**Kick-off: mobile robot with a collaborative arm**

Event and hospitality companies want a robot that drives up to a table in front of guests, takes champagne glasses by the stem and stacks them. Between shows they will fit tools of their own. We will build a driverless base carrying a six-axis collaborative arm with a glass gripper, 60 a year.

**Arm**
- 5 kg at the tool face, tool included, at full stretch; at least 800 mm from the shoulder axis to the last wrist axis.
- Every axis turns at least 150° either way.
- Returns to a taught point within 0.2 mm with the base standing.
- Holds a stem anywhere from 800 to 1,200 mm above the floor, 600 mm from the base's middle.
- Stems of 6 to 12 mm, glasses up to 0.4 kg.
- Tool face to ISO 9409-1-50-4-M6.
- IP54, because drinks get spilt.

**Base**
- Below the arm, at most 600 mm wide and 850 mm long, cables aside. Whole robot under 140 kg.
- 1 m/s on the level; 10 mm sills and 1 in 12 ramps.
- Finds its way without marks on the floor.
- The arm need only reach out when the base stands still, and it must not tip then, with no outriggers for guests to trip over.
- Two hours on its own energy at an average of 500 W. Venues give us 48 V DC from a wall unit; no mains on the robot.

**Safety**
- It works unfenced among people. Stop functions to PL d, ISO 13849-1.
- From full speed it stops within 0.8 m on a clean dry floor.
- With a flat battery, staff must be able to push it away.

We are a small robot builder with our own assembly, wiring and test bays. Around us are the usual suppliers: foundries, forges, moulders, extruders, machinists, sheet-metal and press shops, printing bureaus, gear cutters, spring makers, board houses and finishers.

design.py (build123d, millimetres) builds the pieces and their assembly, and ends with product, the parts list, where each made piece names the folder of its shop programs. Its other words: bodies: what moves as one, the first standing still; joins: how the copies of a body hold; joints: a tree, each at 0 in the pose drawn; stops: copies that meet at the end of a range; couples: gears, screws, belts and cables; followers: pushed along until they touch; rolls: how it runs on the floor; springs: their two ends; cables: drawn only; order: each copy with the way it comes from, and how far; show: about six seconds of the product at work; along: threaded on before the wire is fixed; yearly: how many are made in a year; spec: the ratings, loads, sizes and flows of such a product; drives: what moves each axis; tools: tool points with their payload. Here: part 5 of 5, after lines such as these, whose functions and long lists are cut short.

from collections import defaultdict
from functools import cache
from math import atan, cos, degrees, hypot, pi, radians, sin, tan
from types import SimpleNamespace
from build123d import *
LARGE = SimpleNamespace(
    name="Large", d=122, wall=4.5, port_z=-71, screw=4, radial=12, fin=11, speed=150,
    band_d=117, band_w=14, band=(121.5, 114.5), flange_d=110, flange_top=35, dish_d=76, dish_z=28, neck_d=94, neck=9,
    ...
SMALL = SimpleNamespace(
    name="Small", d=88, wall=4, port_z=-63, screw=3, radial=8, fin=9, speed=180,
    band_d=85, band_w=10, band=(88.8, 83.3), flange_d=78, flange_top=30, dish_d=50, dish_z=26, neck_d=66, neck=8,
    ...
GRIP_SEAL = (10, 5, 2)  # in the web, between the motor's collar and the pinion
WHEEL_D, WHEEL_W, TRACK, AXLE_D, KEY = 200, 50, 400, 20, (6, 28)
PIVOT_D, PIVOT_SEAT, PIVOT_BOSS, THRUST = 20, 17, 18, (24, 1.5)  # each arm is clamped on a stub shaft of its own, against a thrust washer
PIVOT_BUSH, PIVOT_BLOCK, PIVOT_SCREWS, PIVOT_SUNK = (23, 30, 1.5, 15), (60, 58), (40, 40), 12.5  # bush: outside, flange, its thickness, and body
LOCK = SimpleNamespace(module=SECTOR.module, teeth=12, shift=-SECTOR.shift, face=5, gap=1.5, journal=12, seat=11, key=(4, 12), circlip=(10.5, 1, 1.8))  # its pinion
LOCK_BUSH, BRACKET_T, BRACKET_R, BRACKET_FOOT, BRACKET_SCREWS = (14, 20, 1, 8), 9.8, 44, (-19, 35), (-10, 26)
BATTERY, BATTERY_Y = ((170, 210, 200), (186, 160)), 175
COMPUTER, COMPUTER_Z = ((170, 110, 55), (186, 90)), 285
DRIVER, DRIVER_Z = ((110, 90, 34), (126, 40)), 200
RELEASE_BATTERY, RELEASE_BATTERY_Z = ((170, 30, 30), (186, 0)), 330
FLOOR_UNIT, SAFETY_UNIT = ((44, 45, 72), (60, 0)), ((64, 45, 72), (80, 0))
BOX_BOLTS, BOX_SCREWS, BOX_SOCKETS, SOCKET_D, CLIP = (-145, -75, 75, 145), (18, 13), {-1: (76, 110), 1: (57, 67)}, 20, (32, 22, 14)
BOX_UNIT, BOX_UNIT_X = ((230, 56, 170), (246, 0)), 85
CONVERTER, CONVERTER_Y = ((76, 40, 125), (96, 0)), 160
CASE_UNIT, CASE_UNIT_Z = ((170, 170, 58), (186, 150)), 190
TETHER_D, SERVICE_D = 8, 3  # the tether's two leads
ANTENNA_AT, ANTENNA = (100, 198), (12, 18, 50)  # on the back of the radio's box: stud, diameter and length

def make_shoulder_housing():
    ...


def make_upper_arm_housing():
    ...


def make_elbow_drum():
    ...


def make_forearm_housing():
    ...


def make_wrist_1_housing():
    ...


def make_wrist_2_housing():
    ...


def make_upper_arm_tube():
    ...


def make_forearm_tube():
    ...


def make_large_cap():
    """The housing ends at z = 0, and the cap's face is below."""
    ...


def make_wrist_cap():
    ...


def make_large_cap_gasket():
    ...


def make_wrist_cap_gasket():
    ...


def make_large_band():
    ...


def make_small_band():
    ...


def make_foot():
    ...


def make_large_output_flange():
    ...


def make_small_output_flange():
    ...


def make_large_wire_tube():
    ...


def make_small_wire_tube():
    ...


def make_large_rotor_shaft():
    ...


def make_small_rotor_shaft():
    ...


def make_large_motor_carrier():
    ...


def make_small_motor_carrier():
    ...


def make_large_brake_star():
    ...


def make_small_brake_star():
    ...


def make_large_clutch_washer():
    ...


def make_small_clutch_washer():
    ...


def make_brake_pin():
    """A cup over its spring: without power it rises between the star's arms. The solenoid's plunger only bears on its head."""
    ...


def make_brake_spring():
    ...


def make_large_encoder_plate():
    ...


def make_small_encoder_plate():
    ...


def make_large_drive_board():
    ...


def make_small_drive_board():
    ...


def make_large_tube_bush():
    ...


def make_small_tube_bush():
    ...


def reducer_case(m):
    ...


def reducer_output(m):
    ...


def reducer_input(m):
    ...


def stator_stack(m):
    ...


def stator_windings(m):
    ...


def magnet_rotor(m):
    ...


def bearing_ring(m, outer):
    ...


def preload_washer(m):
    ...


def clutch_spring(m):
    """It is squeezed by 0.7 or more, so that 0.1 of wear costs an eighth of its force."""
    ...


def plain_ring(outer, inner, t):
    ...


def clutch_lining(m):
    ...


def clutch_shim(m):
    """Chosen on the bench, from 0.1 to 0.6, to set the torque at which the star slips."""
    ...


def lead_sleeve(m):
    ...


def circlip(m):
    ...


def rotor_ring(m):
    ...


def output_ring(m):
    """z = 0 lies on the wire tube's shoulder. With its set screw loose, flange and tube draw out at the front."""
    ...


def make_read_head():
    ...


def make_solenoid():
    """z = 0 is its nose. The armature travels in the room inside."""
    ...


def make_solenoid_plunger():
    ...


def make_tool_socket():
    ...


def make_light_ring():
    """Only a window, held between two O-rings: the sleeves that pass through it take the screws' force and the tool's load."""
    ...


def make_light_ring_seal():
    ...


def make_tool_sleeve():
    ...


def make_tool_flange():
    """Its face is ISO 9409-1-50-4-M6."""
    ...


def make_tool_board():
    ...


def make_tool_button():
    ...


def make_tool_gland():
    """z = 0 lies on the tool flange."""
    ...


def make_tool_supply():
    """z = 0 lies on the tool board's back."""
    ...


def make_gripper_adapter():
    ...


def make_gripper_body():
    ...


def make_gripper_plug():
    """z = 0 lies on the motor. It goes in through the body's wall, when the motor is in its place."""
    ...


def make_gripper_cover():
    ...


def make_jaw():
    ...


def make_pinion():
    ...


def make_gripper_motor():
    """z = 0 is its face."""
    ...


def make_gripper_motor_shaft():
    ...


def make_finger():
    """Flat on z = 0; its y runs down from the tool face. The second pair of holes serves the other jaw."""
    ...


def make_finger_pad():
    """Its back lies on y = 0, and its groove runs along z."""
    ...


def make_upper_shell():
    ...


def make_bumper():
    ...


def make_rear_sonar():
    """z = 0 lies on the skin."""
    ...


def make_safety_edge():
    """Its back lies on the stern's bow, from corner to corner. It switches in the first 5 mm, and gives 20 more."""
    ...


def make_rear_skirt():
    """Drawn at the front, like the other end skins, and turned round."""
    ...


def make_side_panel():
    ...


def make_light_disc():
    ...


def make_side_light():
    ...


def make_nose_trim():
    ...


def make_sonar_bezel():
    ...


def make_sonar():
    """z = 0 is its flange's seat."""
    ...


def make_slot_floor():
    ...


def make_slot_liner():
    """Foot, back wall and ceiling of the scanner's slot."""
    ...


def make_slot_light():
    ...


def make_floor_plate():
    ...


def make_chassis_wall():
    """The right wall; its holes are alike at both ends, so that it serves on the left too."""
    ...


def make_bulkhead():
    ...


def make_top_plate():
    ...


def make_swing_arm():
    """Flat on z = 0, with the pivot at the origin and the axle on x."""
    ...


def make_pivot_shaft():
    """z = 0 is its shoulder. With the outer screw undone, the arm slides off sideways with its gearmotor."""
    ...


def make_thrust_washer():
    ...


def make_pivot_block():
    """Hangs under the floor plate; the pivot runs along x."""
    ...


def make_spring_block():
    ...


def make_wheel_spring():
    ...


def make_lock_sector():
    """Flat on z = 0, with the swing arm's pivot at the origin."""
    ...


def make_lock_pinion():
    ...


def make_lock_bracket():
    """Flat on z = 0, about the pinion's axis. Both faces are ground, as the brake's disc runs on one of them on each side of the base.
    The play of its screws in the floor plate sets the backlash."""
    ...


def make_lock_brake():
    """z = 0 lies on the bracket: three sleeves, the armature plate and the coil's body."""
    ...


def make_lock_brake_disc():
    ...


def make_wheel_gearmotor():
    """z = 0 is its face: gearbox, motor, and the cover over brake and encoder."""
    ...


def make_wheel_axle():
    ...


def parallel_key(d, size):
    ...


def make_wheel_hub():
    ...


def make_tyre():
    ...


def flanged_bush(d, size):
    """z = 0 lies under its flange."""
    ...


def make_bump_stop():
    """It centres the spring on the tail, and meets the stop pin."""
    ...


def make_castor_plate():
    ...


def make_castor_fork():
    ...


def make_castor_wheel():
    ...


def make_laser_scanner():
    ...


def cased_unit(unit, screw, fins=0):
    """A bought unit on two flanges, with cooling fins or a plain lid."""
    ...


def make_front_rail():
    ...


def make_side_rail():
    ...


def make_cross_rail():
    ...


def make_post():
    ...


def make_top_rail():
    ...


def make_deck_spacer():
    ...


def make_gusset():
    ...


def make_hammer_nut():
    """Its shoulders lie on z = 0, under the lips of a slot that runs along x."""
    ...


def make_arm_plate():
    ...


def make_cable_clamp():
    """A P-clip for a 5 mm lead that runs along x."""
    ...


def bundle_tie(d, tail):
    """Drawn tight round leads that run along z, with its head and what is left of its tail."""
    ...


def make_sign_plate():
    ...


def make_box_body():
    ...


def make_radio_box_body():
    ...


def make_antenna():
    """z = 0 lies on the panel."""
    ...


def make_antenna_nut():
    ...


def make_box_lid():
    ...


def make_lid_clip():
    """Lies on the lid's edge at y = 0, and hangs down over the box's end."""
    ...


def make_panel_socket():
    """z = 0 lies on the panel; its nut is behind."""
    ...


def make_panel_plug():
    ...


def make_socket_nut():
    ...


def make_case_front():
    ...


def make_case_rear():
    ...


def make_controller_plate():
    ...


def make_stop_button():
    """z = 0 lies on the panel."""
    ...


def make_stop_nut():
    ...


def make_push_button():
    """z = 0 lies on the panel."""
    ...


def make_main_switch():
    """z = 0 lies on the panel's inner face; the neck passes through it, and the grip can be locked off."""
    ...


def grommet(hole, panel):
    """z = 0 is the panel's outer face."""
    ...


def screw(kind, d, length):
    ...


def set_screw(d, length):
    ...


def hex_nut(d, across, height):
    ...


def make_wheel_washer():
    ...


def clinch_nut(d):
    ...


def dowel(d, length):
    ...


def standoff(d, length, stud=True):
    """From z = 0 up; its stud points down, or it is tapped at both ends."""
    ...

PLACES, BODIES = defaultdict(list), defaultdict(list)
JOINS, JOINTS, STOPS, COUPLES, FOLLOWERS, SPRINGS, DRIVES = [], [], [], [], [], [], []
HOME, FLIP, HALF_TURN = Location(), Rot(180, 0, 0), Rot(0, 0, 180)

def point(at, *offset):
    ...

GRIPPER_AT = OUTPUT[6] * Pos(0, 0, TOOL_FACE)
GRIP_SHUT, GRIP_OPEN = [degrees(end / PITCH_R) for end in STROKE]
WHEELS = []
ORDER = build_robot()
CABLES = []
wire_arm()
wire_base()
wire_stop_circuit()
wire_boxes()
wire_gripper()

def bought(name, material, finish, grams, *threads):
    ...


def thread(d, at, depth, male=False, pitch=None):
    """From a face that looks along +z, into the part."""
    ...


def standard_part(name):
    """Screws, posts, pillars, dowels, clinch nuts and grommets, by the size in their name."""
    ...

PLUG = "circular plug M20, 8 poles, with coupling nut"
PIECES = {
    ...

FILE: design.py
    "Release battery": bought("brake release battery 24 V 0.6 Ah, lithium iron phosphate, with charger, protection, thermistor, button input and two fused diode outputs",
                              "plastic", "black plastic", 260),
    "Wheel driver": bought("brushless servo driver 48 V 15 A with safe stop and torque-off inputs, an encoder output that also passes on a lock's switch, and two 24 V 1 A brake outputs", "aluminium", "black anodised", 400),
    "Navigation computer": bought("industrial computer 24 V 30 W, passively cooled", "aluminium", "dark grey paint", 1400),
    "Arm control computer": bought("motion control computer 24 V 40 W with CAN, two-channel stop input and safe-zone output, passively cooled", "aluminium", "dark grey paint", 2200),
    "Arm power module": bought("48 V 15 A power distribution module with current limit, brake chopper and stop input", "aluminium", "aluminium", 2000),
    "Radio unit": bought("radio link and I/O unit 24 V 1 A", "steel", "grey paint", 1900),
    "Battery charger": bought("DC-DC battery charger, 48 V in, 54.6 V 8 A out, both fused, passively cooled", "aluminium", "aluminium", 2200),
    "Converter": bought("DC-DC converter 48 V to 24 V 6 A", "aluminium", "black anodised", 600),
    "Emergency stop": bought("emergency stop button 22 mm, two break contacts", "plastic", "red plastic", 60, thread(22, HOME, 12, True, 1)),
    "Emergency stop nut": bought("panel nut M22 x 1", "plastic", "black plastic", 3, thread(22, Pos(0, 0, 5), 5, pitch=1)),
    "Reset button": bought("push button 22 mm, flush, blue, one make contact", "plastic", "blue plastic", 40, thread(22, HOME, 12, True, 1)),
    "Brake release button": bought("push button 22 mm, flush, black, one make contact", "plastic", "black plastic", 40, thread(22, HOME, 12, True, 1)),
    "Main switch": bought("lockable battery isolator switch 60 V 50 A, central fixing 22 mm", "plastic", "black plastic", 160, thread(22, Pos(0, 0, 10), 10, True, 1)),
    "Switch nut": bought("panel nut M22 x 1", "plastic", "black plastic", 3, thread(22, Pos(0, 0, 5), 5, pitch=1)),
    "Antenna": bought("stub antenna 2.4 and 5 GHz, stud M12, with its coaxial lead", "plastic", "black plastic", 25, thread(ANTENNA[0], HOME, 10, True, 1)),
    "Antenna nut": bought("panel nut M12 x 1", "brass", "nickel", 4, thread(ANTENNA[0], Pos(0, 0, 4), 4, pitch=1)),
    "Panel socket": bought("circular panel socket M20, 8 poles of 7 A", "brass", "nickel", 30, thread(SOCKET_D, HOME, 12, True, 1), thread(SOCKET_D, Pos(0, 0, 9), 6.5, True, 1)),
    "Socket nut": bought("panel nut M20 x 1", "brass", "nickel", 7, thread(SOCKET_D, Pos(0, 0, 4), 4, pitch=1)),
    "Panel plug": bought(PLUG, "brass", "nickel", 35, thread(SOCKET_D, Pos(0, 0, 9), 5, pitch=1)),
    "White plug": bought(PLUG + ", plastic shell", "plastic", "white plastic", 15, thread(SOCKET_D, Pos(0, 0, 9), 5, pitch=1)),
    "Cable clamp": bought("cable clamp, P-clip for 5 mm, hole M6", "PA6", "black plastic", 1),
    "Tether tie": bought("cable tie 160 x 4.8", "PA6", "black plastic", 0.5),
    "Gusset": bought("corner bracket 40 x 40 for profile 40, slot 8, die-cast", "aluminium", "aluminium", 40),
    "Hammer nut": bought("hammer nut for profile 40, slot 8, M6, steel", "steel", "zinc steel", 4.6, thread(6, Pos(0, 0, 2.2), 7.2))}
PIECES.update({name: standard_part(name) for name in PLACES if name not in PIECES})


def placed(name, piece):
    return [at * piece for at in PLACES[name]]


if __name__ == "__main__":
    assembly = Compound(children=[
        *placed("Shoulder housing", make_shoulder_housing()),  # Shoulder housing
        *placed("Upper arm housing", make_upper_arm_housing()),  # Upper arm housing
        *placed("Elbow drum", make_elbow_drum()),  # Elbow drum
        *placed("Forearm housing", make_forearm_housing()),  # Forearm housing
        *placed("Wrist 1 housing", make_wrist_1_housing()),  # Wrist 1 housing
        *placed("Wrist 2 housing", make_wrist_2_housing()),  # Wrist 2 housing
        *placed("Foot", make_foot()),  # Foot
        *placed("Upper arm tube", make_upper_arm_tube()),  # Upper arm tube
        *placed("Forearm tube", make_forearm_tube()),  # Forearm tube
        *placed("Large cap", make_large_cap()),  # Large cap
        *placed("Wrist cap", make_wrist_cap()),  # Wrist cap
        *placed("Large band", make_large_band()),  # Large band
        *placed("Small band", make_small_band()),  # Small band
        *placed("Finger pad", make_finger_pad()),  # Finger pad
        *placed("Large output flange", make_large_output_flange()),  # Large output flange
        *placed("Small output flange", make_small_output_flange()),  # Small output flange
        *placed("Arm plate", make_arm_plate()),  # Arm plate
        *placed("Large motor carrier", make_large_motor_carrier()),  # Large motor carrier
        *placed("Small motor carrier", make_small_motor_carrier()),  # Small motor carrier
        *placed("Large wire tube", make_large_wire_tube()),  # Large wire tube
        *placed("Small wire tube", make_small_wire_tube()),  # Small wire tube
        *placed("Swing arm", make_swing_arm()),  # Swing arm
        *placed("Spring block", make_spring_block()),  # Spring block
        *placed("Pivot block", make_pivot_block()),  # Pivot block
        *placed("Large rotor shaft", make_large_rotor_shaft()),  # Large rotor shaft
        *placed("Small rotor shaft", make_small_rotor_shaft()),  # Small rotor shaft
        *placed("Brake pin", make_brake_pin()),  # Brake pin
        *placed("Jaw", make_jaw()),  # Jaw
        *placed("Pinion", make_pinion()),  # Pinion
        *placed("Tool sleeve", make_tool_sleeve()),  # Tool sleeve
        *placed("Pivot shaft", make_pivot_shaft()),  # Pivot shaft
        *placed("Large brake star", make_large_brake_star()),  # Large brake star
        *placed("Small brake star", make_small_brake_star()),  # Small brake star
        *placed("Large clutch washer", make_large_clutch_washer()),  # Large clutch washer
        *placed("Small clutch washer", make_small_clutch_washer()),  # Small clutch washer
        *placed("Large encoder plate", make_large_encoder_plate()),  # Large encoder plate
        *placed("Small encoder plate", make_small_encoder_plate()),  # Small encoder plate
        *placed("Chassis wall", make_chassis_wall()),  # Chassis wall
        *placed("Bulkhead", make_bulkhead()),  # Bulkhead
        *placed("Top plate", make_top_plate()),  # Top plate
        *placed("Deck spacer", make_deck_spacer()),  # Deck spacer
        *placed("Floor plate", make_floor_plate()),  # Floor plate
        *placed("Controller plate", make_controller_plate()),  # Controller plate
        *placed("Large drive board", make_large_drive_board()),  # Large drive board
        *placed("Small drive board", make_small_drive_board()),  # Small drive board
        *placed("Tool board", make_tool_board()),  # Tool board
        *placed("Large tube bush", make_large_tube_bush()),  # Large tube bush
        *placed("Small tube bush", make_small_tube_bush()),  # Small tube bush
        *placed("Brake spring", make_brake_spring()),  # Brake spring
        *placed("Wheel spring", make_wheel_spring()),  # Wheel spring
        *placed("Tool socket", make_tool_socket()),  # Tool socket
        *placed("Tool flange", make_tool_flange()),  # Tool flange
        *placed("Gripper adapter", make_gripper_adapter()),  # Gripper adapter
        *placed("Gripper body", make_gripper_body()),  # Gripper body
        *placed("Gripper cover", make_gripper_cover()),  # Gripper cover
        *placed("Finger", make_finger()),  # Finger
        *placed("Light ring", make_light_ring()),  # Light ring
        *placed("Upper shell", make_upper_shell()),  # Upper shell
        *placed("Bumper", make_bumper()),  # Bumper
        *placed("Rear skirt", make_rear_skirt()),  # Rear skirt
        *placed("Side panel", make_side_panel()),  # Side panel
        *placed("Light disc", make_light_disc()),  # Light disc
        *placed("Sign plate", make_sign_plate()),  # Sign plate
        *placed("Case front", make_case_front()),  # Case front
        *placed("Case rear", make_case_rear()),  # Case rear
        *placed("Slot floor", make_slot_floor()),  # Slot floor
        *placed("Nose trim", make_nose_trim()),  # Nose trim
        *placed("Sonar bezel", make_sonar_bezel()),  # Sonar bezel
        *placed("Slot liner", make_slot_liner()),  # Slot liner
        *placed("Box body", make_box_body()),  # Box body
        *placed("Radio box body", make_radio_box_body()),  # Radio box body
        *placed("Box lid", make_box_lid()),  # Box lid
        *placed("Lid clip", make_lid_clip()),  # Lid clip
        *placed("Front rail", make_front_rail()),  # Front rail
        *placed("Side rail", make_side_rail()),  # Side rail
        *placed("Cross rail", make_cross_rail()),  # Cross rail
        *placed("Post", make_post()),  # Post
        *placed("Top rail", make_top_rail()),  # Top rail
        *placed("Lock sector", make_lock_sector()),  # Lock sector
        *placed("Lock bracket", make_lock_bracket()),  # Lock bracket
        *placed("Lock pinion", make_lock_pinion()),  # Lock pinion
        *placed("Large reducer case", reducer_case(LARGE)),  # Large reducer case
        *placed("Large reducer output", reducer_output(LARGE)),  # Large reducer output
        *placed("Large reducer input", reducer_input(LARGE)),  # Large reducer input
        *placed("Large motor stack", stator_stack(LARGE)),  # Large motor stack
        *placed("Large motor windings", stator_windings(LARGE)),  # Large motor windings
        *placed("Large motor rotor", magnet_rotor(LARGE)),  # Large motor rotor
        *placed("Large rotor encoder ring", rotor_ring(LARGE)),  # Large rotor encoder ring
        *placed("Large output encoder ring", output_ring(LARGE)),  # Large output encoder ring
        *placed("Large preload washer", preload_washer(LARGE)),  # Large preload washer
        *placed("Large clutch spring", clutch_spring(LARGE)),  # Large clutch spring
        *placed("Large clutch lining", clutch_lining(LARGE)),  # Large clutch lining
        *placed("Large clutch shim", clutch_shim(LARGE)),  # Large clutch shim
        *placed("Large lead sleeve", lead_sleeve(LARGE)),  # Large lead sleeve
        *placed("Large circlip", circlip(LARGE)),  # Large circlip
        *placed("Small reducer case", reducer_case(SMALL)),  # Small reducer case
        *placed("Small reducer output", reducer_output(SMALL)),  # Small reducer output
        *placed("Small reducer input", reducer_input(SMALL)),  # Small reducer input
        *placed("Small motor stack", stator_stack(SMALL)),  # Small motor stack
        *placed("Small motor windings", stator_windings(SMALL)),  # Small motor windings
        *placed("Small motor rotor", magnet_rotor(SMALL)),  # Small motor rotor
        *placed("Small rotor encoder ring", rotor_ring(SMALL)),  # Small rotor encoder ring
        *placed("Small output encoder ring", output_ring(SMALL)),  # Small output encoder ring
        *placed("Small preload washer", preload_washer(SMALL)),  # Small preload washer
        *placed("Small clutch spring", clutch_spring(SMALL)),  # Small clutch spring
        *placed("Small clutch lining", clutch_lining(SMALL)),  # Small clutch lining
        *placed("Small clutch shim", clutch_shim(SMALL)),  # Small clutch shim
        *placed("Small lead sleeve", lead_sleeve(SMALL)),  # Small lead sleeve
        *placed("Small circlip", circlip(SMALL)),  # Small circlip
        *placed("Encoder read head", make_read_head()),  # Encoder read head
        *placed("Large cap gasket", make_large_cap_gasket()),  # Large cap gasket
        *placed("Wrist cap gasket", make_wrist_cap_gasket()),  # Wrist cap gasket
        *placed("Light ring seal", make_light_ring_seal()),  # Light ring seal
        *placed("Brake solenoid", make_solenoid()),  # Brake solenoid
        *placed("Solenoid plunger", make_solenoid_plunger()),  # Solenoid plunger
        *placed("Tool button", make_tool_button()),  # Tool button
        *placed("Tool gland", make_tool_gland()),  # Tool gland
        *placed("Tool supply", make_tool_supply()),  # Tool supply
        *placed("Gripper seal", plain_ring(*GRIP_SEAL)),  # Gripper seal
        *placed("Gripper gearmotor", make_gripper_motor()),  # Gripper gearmotor
        *placed("Gripper motor shaft", make_gripper_motor_shaft()),  # Gripper motor shaft
        *placed("Gripper plug", make_gripper_plug()),  # Gripper plug
        *placed("Castor plate", make_castor_plate()),  # Castor plate
        *placed("Castor fork", make_castor_fork()),  # Castor fork
        *placed("Castor wheel", make_castor_wheel()),  # Castor wheel
        *placed("Wheel gearmotor", make_wheel_gearmotor()),  # Wheel gearmotor
        *placed("Wheel axle", make_wheel_axle()),  # Wheel axle
        *placed("Wheel hub", make_wheel_hub()),  # Wheel hub
        *placed("Tyre", make_tyre()),  # Tyre
        *placed("Key", parallel_key(AXLE_D, KEY)),  # Key
        *placed("Wheel washer", make_wheel_washer()),  # Wheel washer
        *placed("Pivot bush", flanged_bush(PIVOT_D, PIVOT_BUSH)),  # Pivot bush
        *placed("Thrust washer", make_thrust_washer()),  # Thrust washer
        *placed("Lock brake", make_lock_brake()),  # Lock brake
        *placed("Lock brake disc", make_lock_brake_disc()),  # Lock brake disc
        *placed("Lock bush", flanged_bush(LOCK.journal, LOCK_BUSH)),  # Lock bush
        *placed("Lock key", parallel_key(LOCK.seat, LOCK.key)),  # Lock key
        *placed("Lock circlip", circlip(LOCK)),  # Lock circlip
        *placed("Bump stop", make_bump_stop()),  # Bump stop
        *placed("Laser scanner", make_laser_scanner()),  # Laser scanner
        *placed("Sonar", make_sonar()),  # Sonar
        *placed("Rear sonar", make_rear_sonar()),  # Rear sonar
        *placed("Safety edge", make_safety_edge()),  # Safety edge
        *placed("Side light", make_side_light()),  # Side light
        *placed("Slot light", make_slot_light()),  # Slot light
        *placed("Battery", cased_unit(BATTERY, 6)),  # Battery
        *placed("Fuse holder", cased_unit(FLOOR_UNIT, 4)),  # Fuse holder
        *placed("Contactor", cased_unit(FLOOR_UNIT, 4)),  # Contactor
        *placed("Safety controller", cased_unit(SAFETY_UNIT, 4)),  # Safety controller
        *placed("Release battery", cased_unit(RELEASE_BATTERY, 4)),  # Release battery
        *placed("Wheel driver", cased_unit(DRIVER, 4, fins=9)),  # Wheel driver
        *placed("Navigation computer", cased_unit(COMPUTER, 4, fins=15)),  # Navigation computer
        *placed("Arm control computer", cased_unit(CASE_UNIT, 4, fins=15)),  # Arm control computer
        *placed("Arm power module", cased_unit(CASE_UNIT, 4, fins=7)),  # Arm power module
        *placed("Radio unit", cased_unit(BOX_UNIT, 4)),  # Radio unit
        *placed("Battery charger", cased_unit(BOX_UNIT, 4, fins=15)),  # Battery charger
        *placed("Converter", cased_unit(CONVERTER, 6, fins=7)),  # Converter
        *placed("Emergency stop", make_stop_button()),  # Emergency stop
        *placed("Emergency stop nut", make_stop_nut()),  # Emergency stop nut
        *placed("Reset button", make_push_button()),  # Reset button
        *placed("Brake release button", make_push_button()),  # Brake release button
        *placed("Main switch", make_main_switch()),  # Main switch
        *placed("Switch nut", make_stop_nut()),  # Switch nut

        *placed("Antenna", make_antenna()),  # Antenna
        *placed("Antenna nut", make_antenna_nut()),  # Antenna nut
        *placed("Panel socket", make_panel_socket()),  # Panel socket
        *placed("Socket nut", make_socket_nut()),  # Socket nut
        *placed("Panel plug", make_panel_plug()),  # Panel plug
        *placed("White plug", make_panel_plug()),  # White plug
        *placed("Cable clamp", make_cable_clamp()),  # Cable clamp
        *placed("Tether tie", bundle_tie(TETHER_D + SERVICE_D, 2)),  # Tether tie
        *placed("Gusset", make_gusset()),  # Gusset
        *placed("Hammer nut", make_hammer_nut()),  # Hammer nut
        *placed("Button screw M4x10", screw("ISO7380", 4, 10)),  # Button screw M4x10
        *placed("Button screw M5x12", screw("ISO7380", 5, 12)),  # Button screw M5x12
        *placed("Button screw M6x25", screw("ISO7380", 6, 25)),  # Button screw M6x25
        *placed("Cap screw M2x4", screw("ISO4762", 2, 4)),  # Cap screw M2x4
        *placed("Cap screw M3x6", screw("ISO4762", 3, 6)),  # Cap screw M3x6
        *placed("Cap screw M3x8", screw("ISO4762", 3, 8)),  # Cap screw M3x8
        *placed("Cap screw M3x10", screw("ISO4762", 3, 10)),  # Cap screw M3x10
        *placed("Cap screw M3x16", screw("ISO4762", 3, 16)),  # Cap screw M3x16
        *placed("Cap screw M3x20", screw("ISO4762", 3, 20)),  # Cap screw M3x20
        *placed("Cap screw M3x35", screw("ISO4762", 3, 35)),  # Cap screw M3x35
        *placed("Cap screw M4x8", screw("ISO4762", 4, 8)),  # Cap screw M4x8
        *placed("Cap screw M4x10", screw("ISO4762", 4, 10)),  # Cap screw M4x10
        *placed("Cap screw M4x12", screw("ISO4762", 4, 12)),  # Cap screw M4x12
        *placed("Cap screw M4x16", screw("ISO4762", 4, 16)),  # Cap screw M4x16
        *placed("Cap screw M4x20", screw("ISO4762", 4, 20)),  # Cap screw M4x20
        *placed("Cap screw M4x45", screw("ISO4762", 4, 45)),  # Cap screw M4x45
        *placed("Cap screw M5x12", screw("ISO4762", 5, 12)),  # Cap screw M5x12
        *placed("Cap screw M5x16", screw("ISO4762", 5, 16)),  # Cap screw M5x16
        *placed("Cap screw M6x10", screw("ISO4762", 6, 10)),  # Cap screw M6x10
        *placed("Cap screw M6x12", screw("ISO4762", 6, 12)),  # Cap screw M6x12
        *placed("Cap screw M6x16", screw("ISO4762", 6, 16)),  # Cap screw M6x16
        *placed("Cap screw M6x20", screw("ISO4762", 6, 20)),  # Cap screw M6x20
        *placed("Cap screw M6x50", screw("ISO4762", 6, 50)),  # Cap screw M6x50
        *placed("Cap screw M8x10", screw("ISO4762", 8, 10)),  # Cap screw M8x10
        *placed("Cap screw M8x16", screw("ISO4762", 8, 16)),  # Cap screw M8x16
        *placed("Cap screw M8x20", screw("ISO4762", 8, 20)),  # Cap screw M8x20
        *placed("Cap screw M8x45", screw("ISO4762", 8, 45)),  # Cap screw M8x45
        *placed("Clinch nut M4", clinch_nut(4)),  # Clinch nut M4
        *placed("Clinch nut M5", clinch_nut(5)),  # Clinch nut M5
        *placed("Clinch nut M6", clinch_nut(6)),  # Clinch nut M6
        *placed("Countersunk screw M3x10", screw("ISO10642", 3, 10)),  # Countersunk screw M3x10
        *placed("Countersunk screw M4x10", screw("ISO10642", 4, 10)),  # Countersunk screw M4x10
        *placed("Countersunk screw M4x12", screw("ISO10642", 4, 12)),  # Countersunk screw M4x12
        *placed("Countersunk screw M4x55", screw("ISO10642", 4, 55)),  # Countersunk screw M4x55
        *placed("Countersunk screw M5x20", screw("ISO10642", 5, 20)),  # Countersunk screw M5x20
        *placed("Countersunk screw M6x16", screw("ISO10642", 6, 16)),  # Countersunk screw M6x16
        *placed("Countersunk screw M6x20", screw("ISO10642", 6, 20)),  # Countersunk screw M6x20
        *placed("Dowel 3x8", dowel(3, 8)),  # Dowel 3x8
        *placed("Dowel 3x20", dowel(3, 20)),  # Dowel 3x20
        *placed("Dowel 6x16", dowel(6, 16)),  # Dowel 6x16
        *placed("Dowel 12x80", dowel(12, 80)),  # Dowel 12x80
        *placed("Grommet 12x1.5", grommet(12, 1.5)),  # Grommet 12x1.5
        *placed("Grommet 12x5", grommet(12, 5)),  # Grommet 12x5
        *placed("Grommet 20x3", grommet(20, 3)),  # Grommet 20x3
        *placed("Grommet 30x2", grommet(30, 2)),  # Grommet 30x2
        *placed("Grommet 30x3", grommet(30, 3)),  # Grommet 30x3
        *placed("Grommet 30x4", grommet(30, 4)),  # Grommet 30x4
        *placed("Grommet 30x8", grommet(30, 8)),  # Grommet 30x8
        *placed("Large bearing inner ring", bearing_ring(LARGE, False)),  # Large bearing inner ring
        *placed("Large bearing outer ring", bearing_ring(LARGE, True)),  # Large bearing outer ring
        *placed("Nut M4", hex_nut(4, 7, 3.2)),  # Nut M4
        *placed("Painted screw M3x8", screw("ISO10642", 3, 8)),  # Painted screw M3x8
        *placed("Pillar M4x80", standoff(4, 80, stud=False)),  # Pillar M4x80
        *placed("Pillar M5x60", standoff(5, 60, stud=False)),  # Pillar M5x60
        *placed("Pillar M5x100", standoff(5, 100, stud=False)),  # Pillar M5x100
        *placed("Post M3x8", standoff(3, 8)),  # Post M3x8
        *placed("Post M3x10", standoff(3, 10)),  # Post M3x10
        *placed("Post M3x20", standoff(3, 20)),  # Post M3x20
        *placed("Post M4x80", standoff(4, 80)),  # Post M4x80
        *placed("Post M5x80", standoff(5, 80)),  # Post M5x80
        *placed("Set screw M2.5x3", set_screw(2.5, 3)),  # Set screw M2.5x3
        *placed("Small bearing inner ring", bearing_ring(SMALL, False)),  # Small bearing inner ring
        *placed("Small bearing outer ring", bearing_ring(SMALL, True)),  # Small bearing outer ring
    ])

product = {
    "name": "Mobile manipulator with a six-axis 5 kg collaborative arm",
    "yearly": 60,
    "pieces": PIECES,
    "bodies": dict(BODIES),
    # Every screw is set with threadlocker, and the rotors' encoder rings with a retaining compound that lets go when warmed.
    "joins": JOINS,
    # Each arm joint turns 175 degrees either way from upright; the controller keeps the links clear of each other and of the riser.
    "joints": JOINTS,
    "stops": STOPS,
    "couples": COUPLES,
    "followers": FOLLOWERS,
    "springs": SPRINGS,
    # J2 holds 135 N m with the arm level under 5 kg: over its reducer's 87 at full speed, but within the 140 that it bears on average,
    # and within the 180 that its motor gives without a pause (2.4 N m x 100 x 0.75).
    "drives": DRIVES,
    "rolls": {"along": [0, -1, 0], "wheels": WHEELS},
    "tools": [{"on": "Tool flange-1", "at": point(GRIPPER_AT), "payload_kg": 5}],
    # Supply: a 48 V 25 Ah battery with its own protection feeds three fuses through the lockable main switch on the controller's back (red).
    #   The tether brings 48 V from a wall unit to the 8 A charger in the right box, so there is no mains on board.
    #   48 V wheels, 20 A fuse, through one pole of both contactors: two wheel drivers, on 6.5 mm black leads.
    #   48 V arm, 15 A fuse, through their other pole: the power module, which limits the arm to 15 A.
    #   24 V logic, 6 A, from the converter (5 A fuse): safety controller, both computers, scanner, radio unit and the release battery's charger, on black leads.
    #   0 V (black) is not switched: it meets the wheels' and the arm's leads at the second contactor, and the converter's on the fuse holder's bar.
    # Emergency stop (yellow): either button, on the controller's back or on the right box, reaches the safety controller. Its stop outputs reach both
    #   wheel drivers, the power module and the arm's computer, and all axes brake at once. After 1 s it drops both contactors, and the brakes fall in.
    #   It closes them again only on the reset button, with both mirror contacts shut; each motor then takes its load before its pin is drawn.
    # Protective stop (yellow): the scanner's two safety outputs and the rear safety edge work the same stop outputs, but the contactors stay in.
    #   The robot goes on by itself 2 s after the field is clear, and may creep away from what tripped it.
    # Speed: the safety controller reads both wheels' encoders (grey), and chooses the scanner's field by speed and heading (yellow): 0.9 m at full speed,
    #   and a short one that clears the table when it docks at 0.2 m/s. Reversing and turning on the spot are held to 0.2 m/s at the stern: a stop
    #   from there takes 13 mm plus reaction time, of the 20 that the safety edge gives once it has switched.
    # Locks: the base drives with both swing arms free, at full speed only with the arm folded over the deck, else at 0.3 m/s. At a standstill the drivers
    #   switch both locks' coils off, and the arm may reach out once the switches in both brakes report them shut.
    # Brake release: while its button (grey) is held, the release battery feeds both wheels' brake coils directly (red), past the drivers,
    #   the contactors and the main battery, so that the robot can be pushed after any stop or with a flat battery.
    # Wheels: each gearmotor has one orange lead to its driver, with phases, brake and encoder, and each lock another; the drivers hang on CAN (blue).
    # Arm: a sheathed lead runs from the power module to the plug under the foot, three poles to each rail and two to CAN. From there red and
    #   black (1.5 mm2 in FEP, in 17.5 A screw terminals) and a blue CAN pair run through every joint, from drive board to drive board.
    #   Each board drives its motor (yellow; 12 A rated and 14 A peak in J1 to J3, 5 A in J4 to J6), and has its brake solenoid,
    #   its thermistor and two encoders (grey). The tool board ends the chain: it lights the ring and reads the two buttons (grey).
    # Gripper: one short black lead from the tool board brings it 24 V, made there from the arm's 48 V, which the stop cuts, and its commands from CAN.
    # Sensors: the scanner's data, eight sonar and the slot lights reach the navigation computer (grey); the side lights, the wheel drivers' 24 V outputs.
    # Data: Ethernet joins the two computers (grey), and the control computer with the radio unit (green) and the tether's service lead (black).
    #   The radio's antenna stands outside its steel box.
    "cables": CABLES,
    "order": ORDER,
    "show": [{"move": {"roll": 250, "grip": GRIP_OPEN}, "seconds": 1},
             {"move": {"J1": -60, "J2": -12, "J3": 25, "J4": -37, "J5": -20, "J6": 60}, "seconds": 1.5},
             {"move": {"J5": 0, "J6": 30, "grip": 0}, "seconds": 0.7},
             {"move": {"J1": 45, "J2": 20, "J3": 45, "J4": 25, "J6": -45}, "seconds": 1.8},
             {"move": {"grip": GRIP_OPEN}, "seconds": 0.4},
             {"move": {"J1": 0, "J2": 0, "J3": 0, "J4": 0, "J6": 0, "grip": 0}, "seconds": 1.2}],
    "spec": {"grams": 115000,  # an estimate: 60 kg of base, 24 kg of arm, and 31 kg of riser, controller and boxes
             "volts": 48, "watts": 500, "mates": [["Tool flange-1", "PCD 50"]]}}
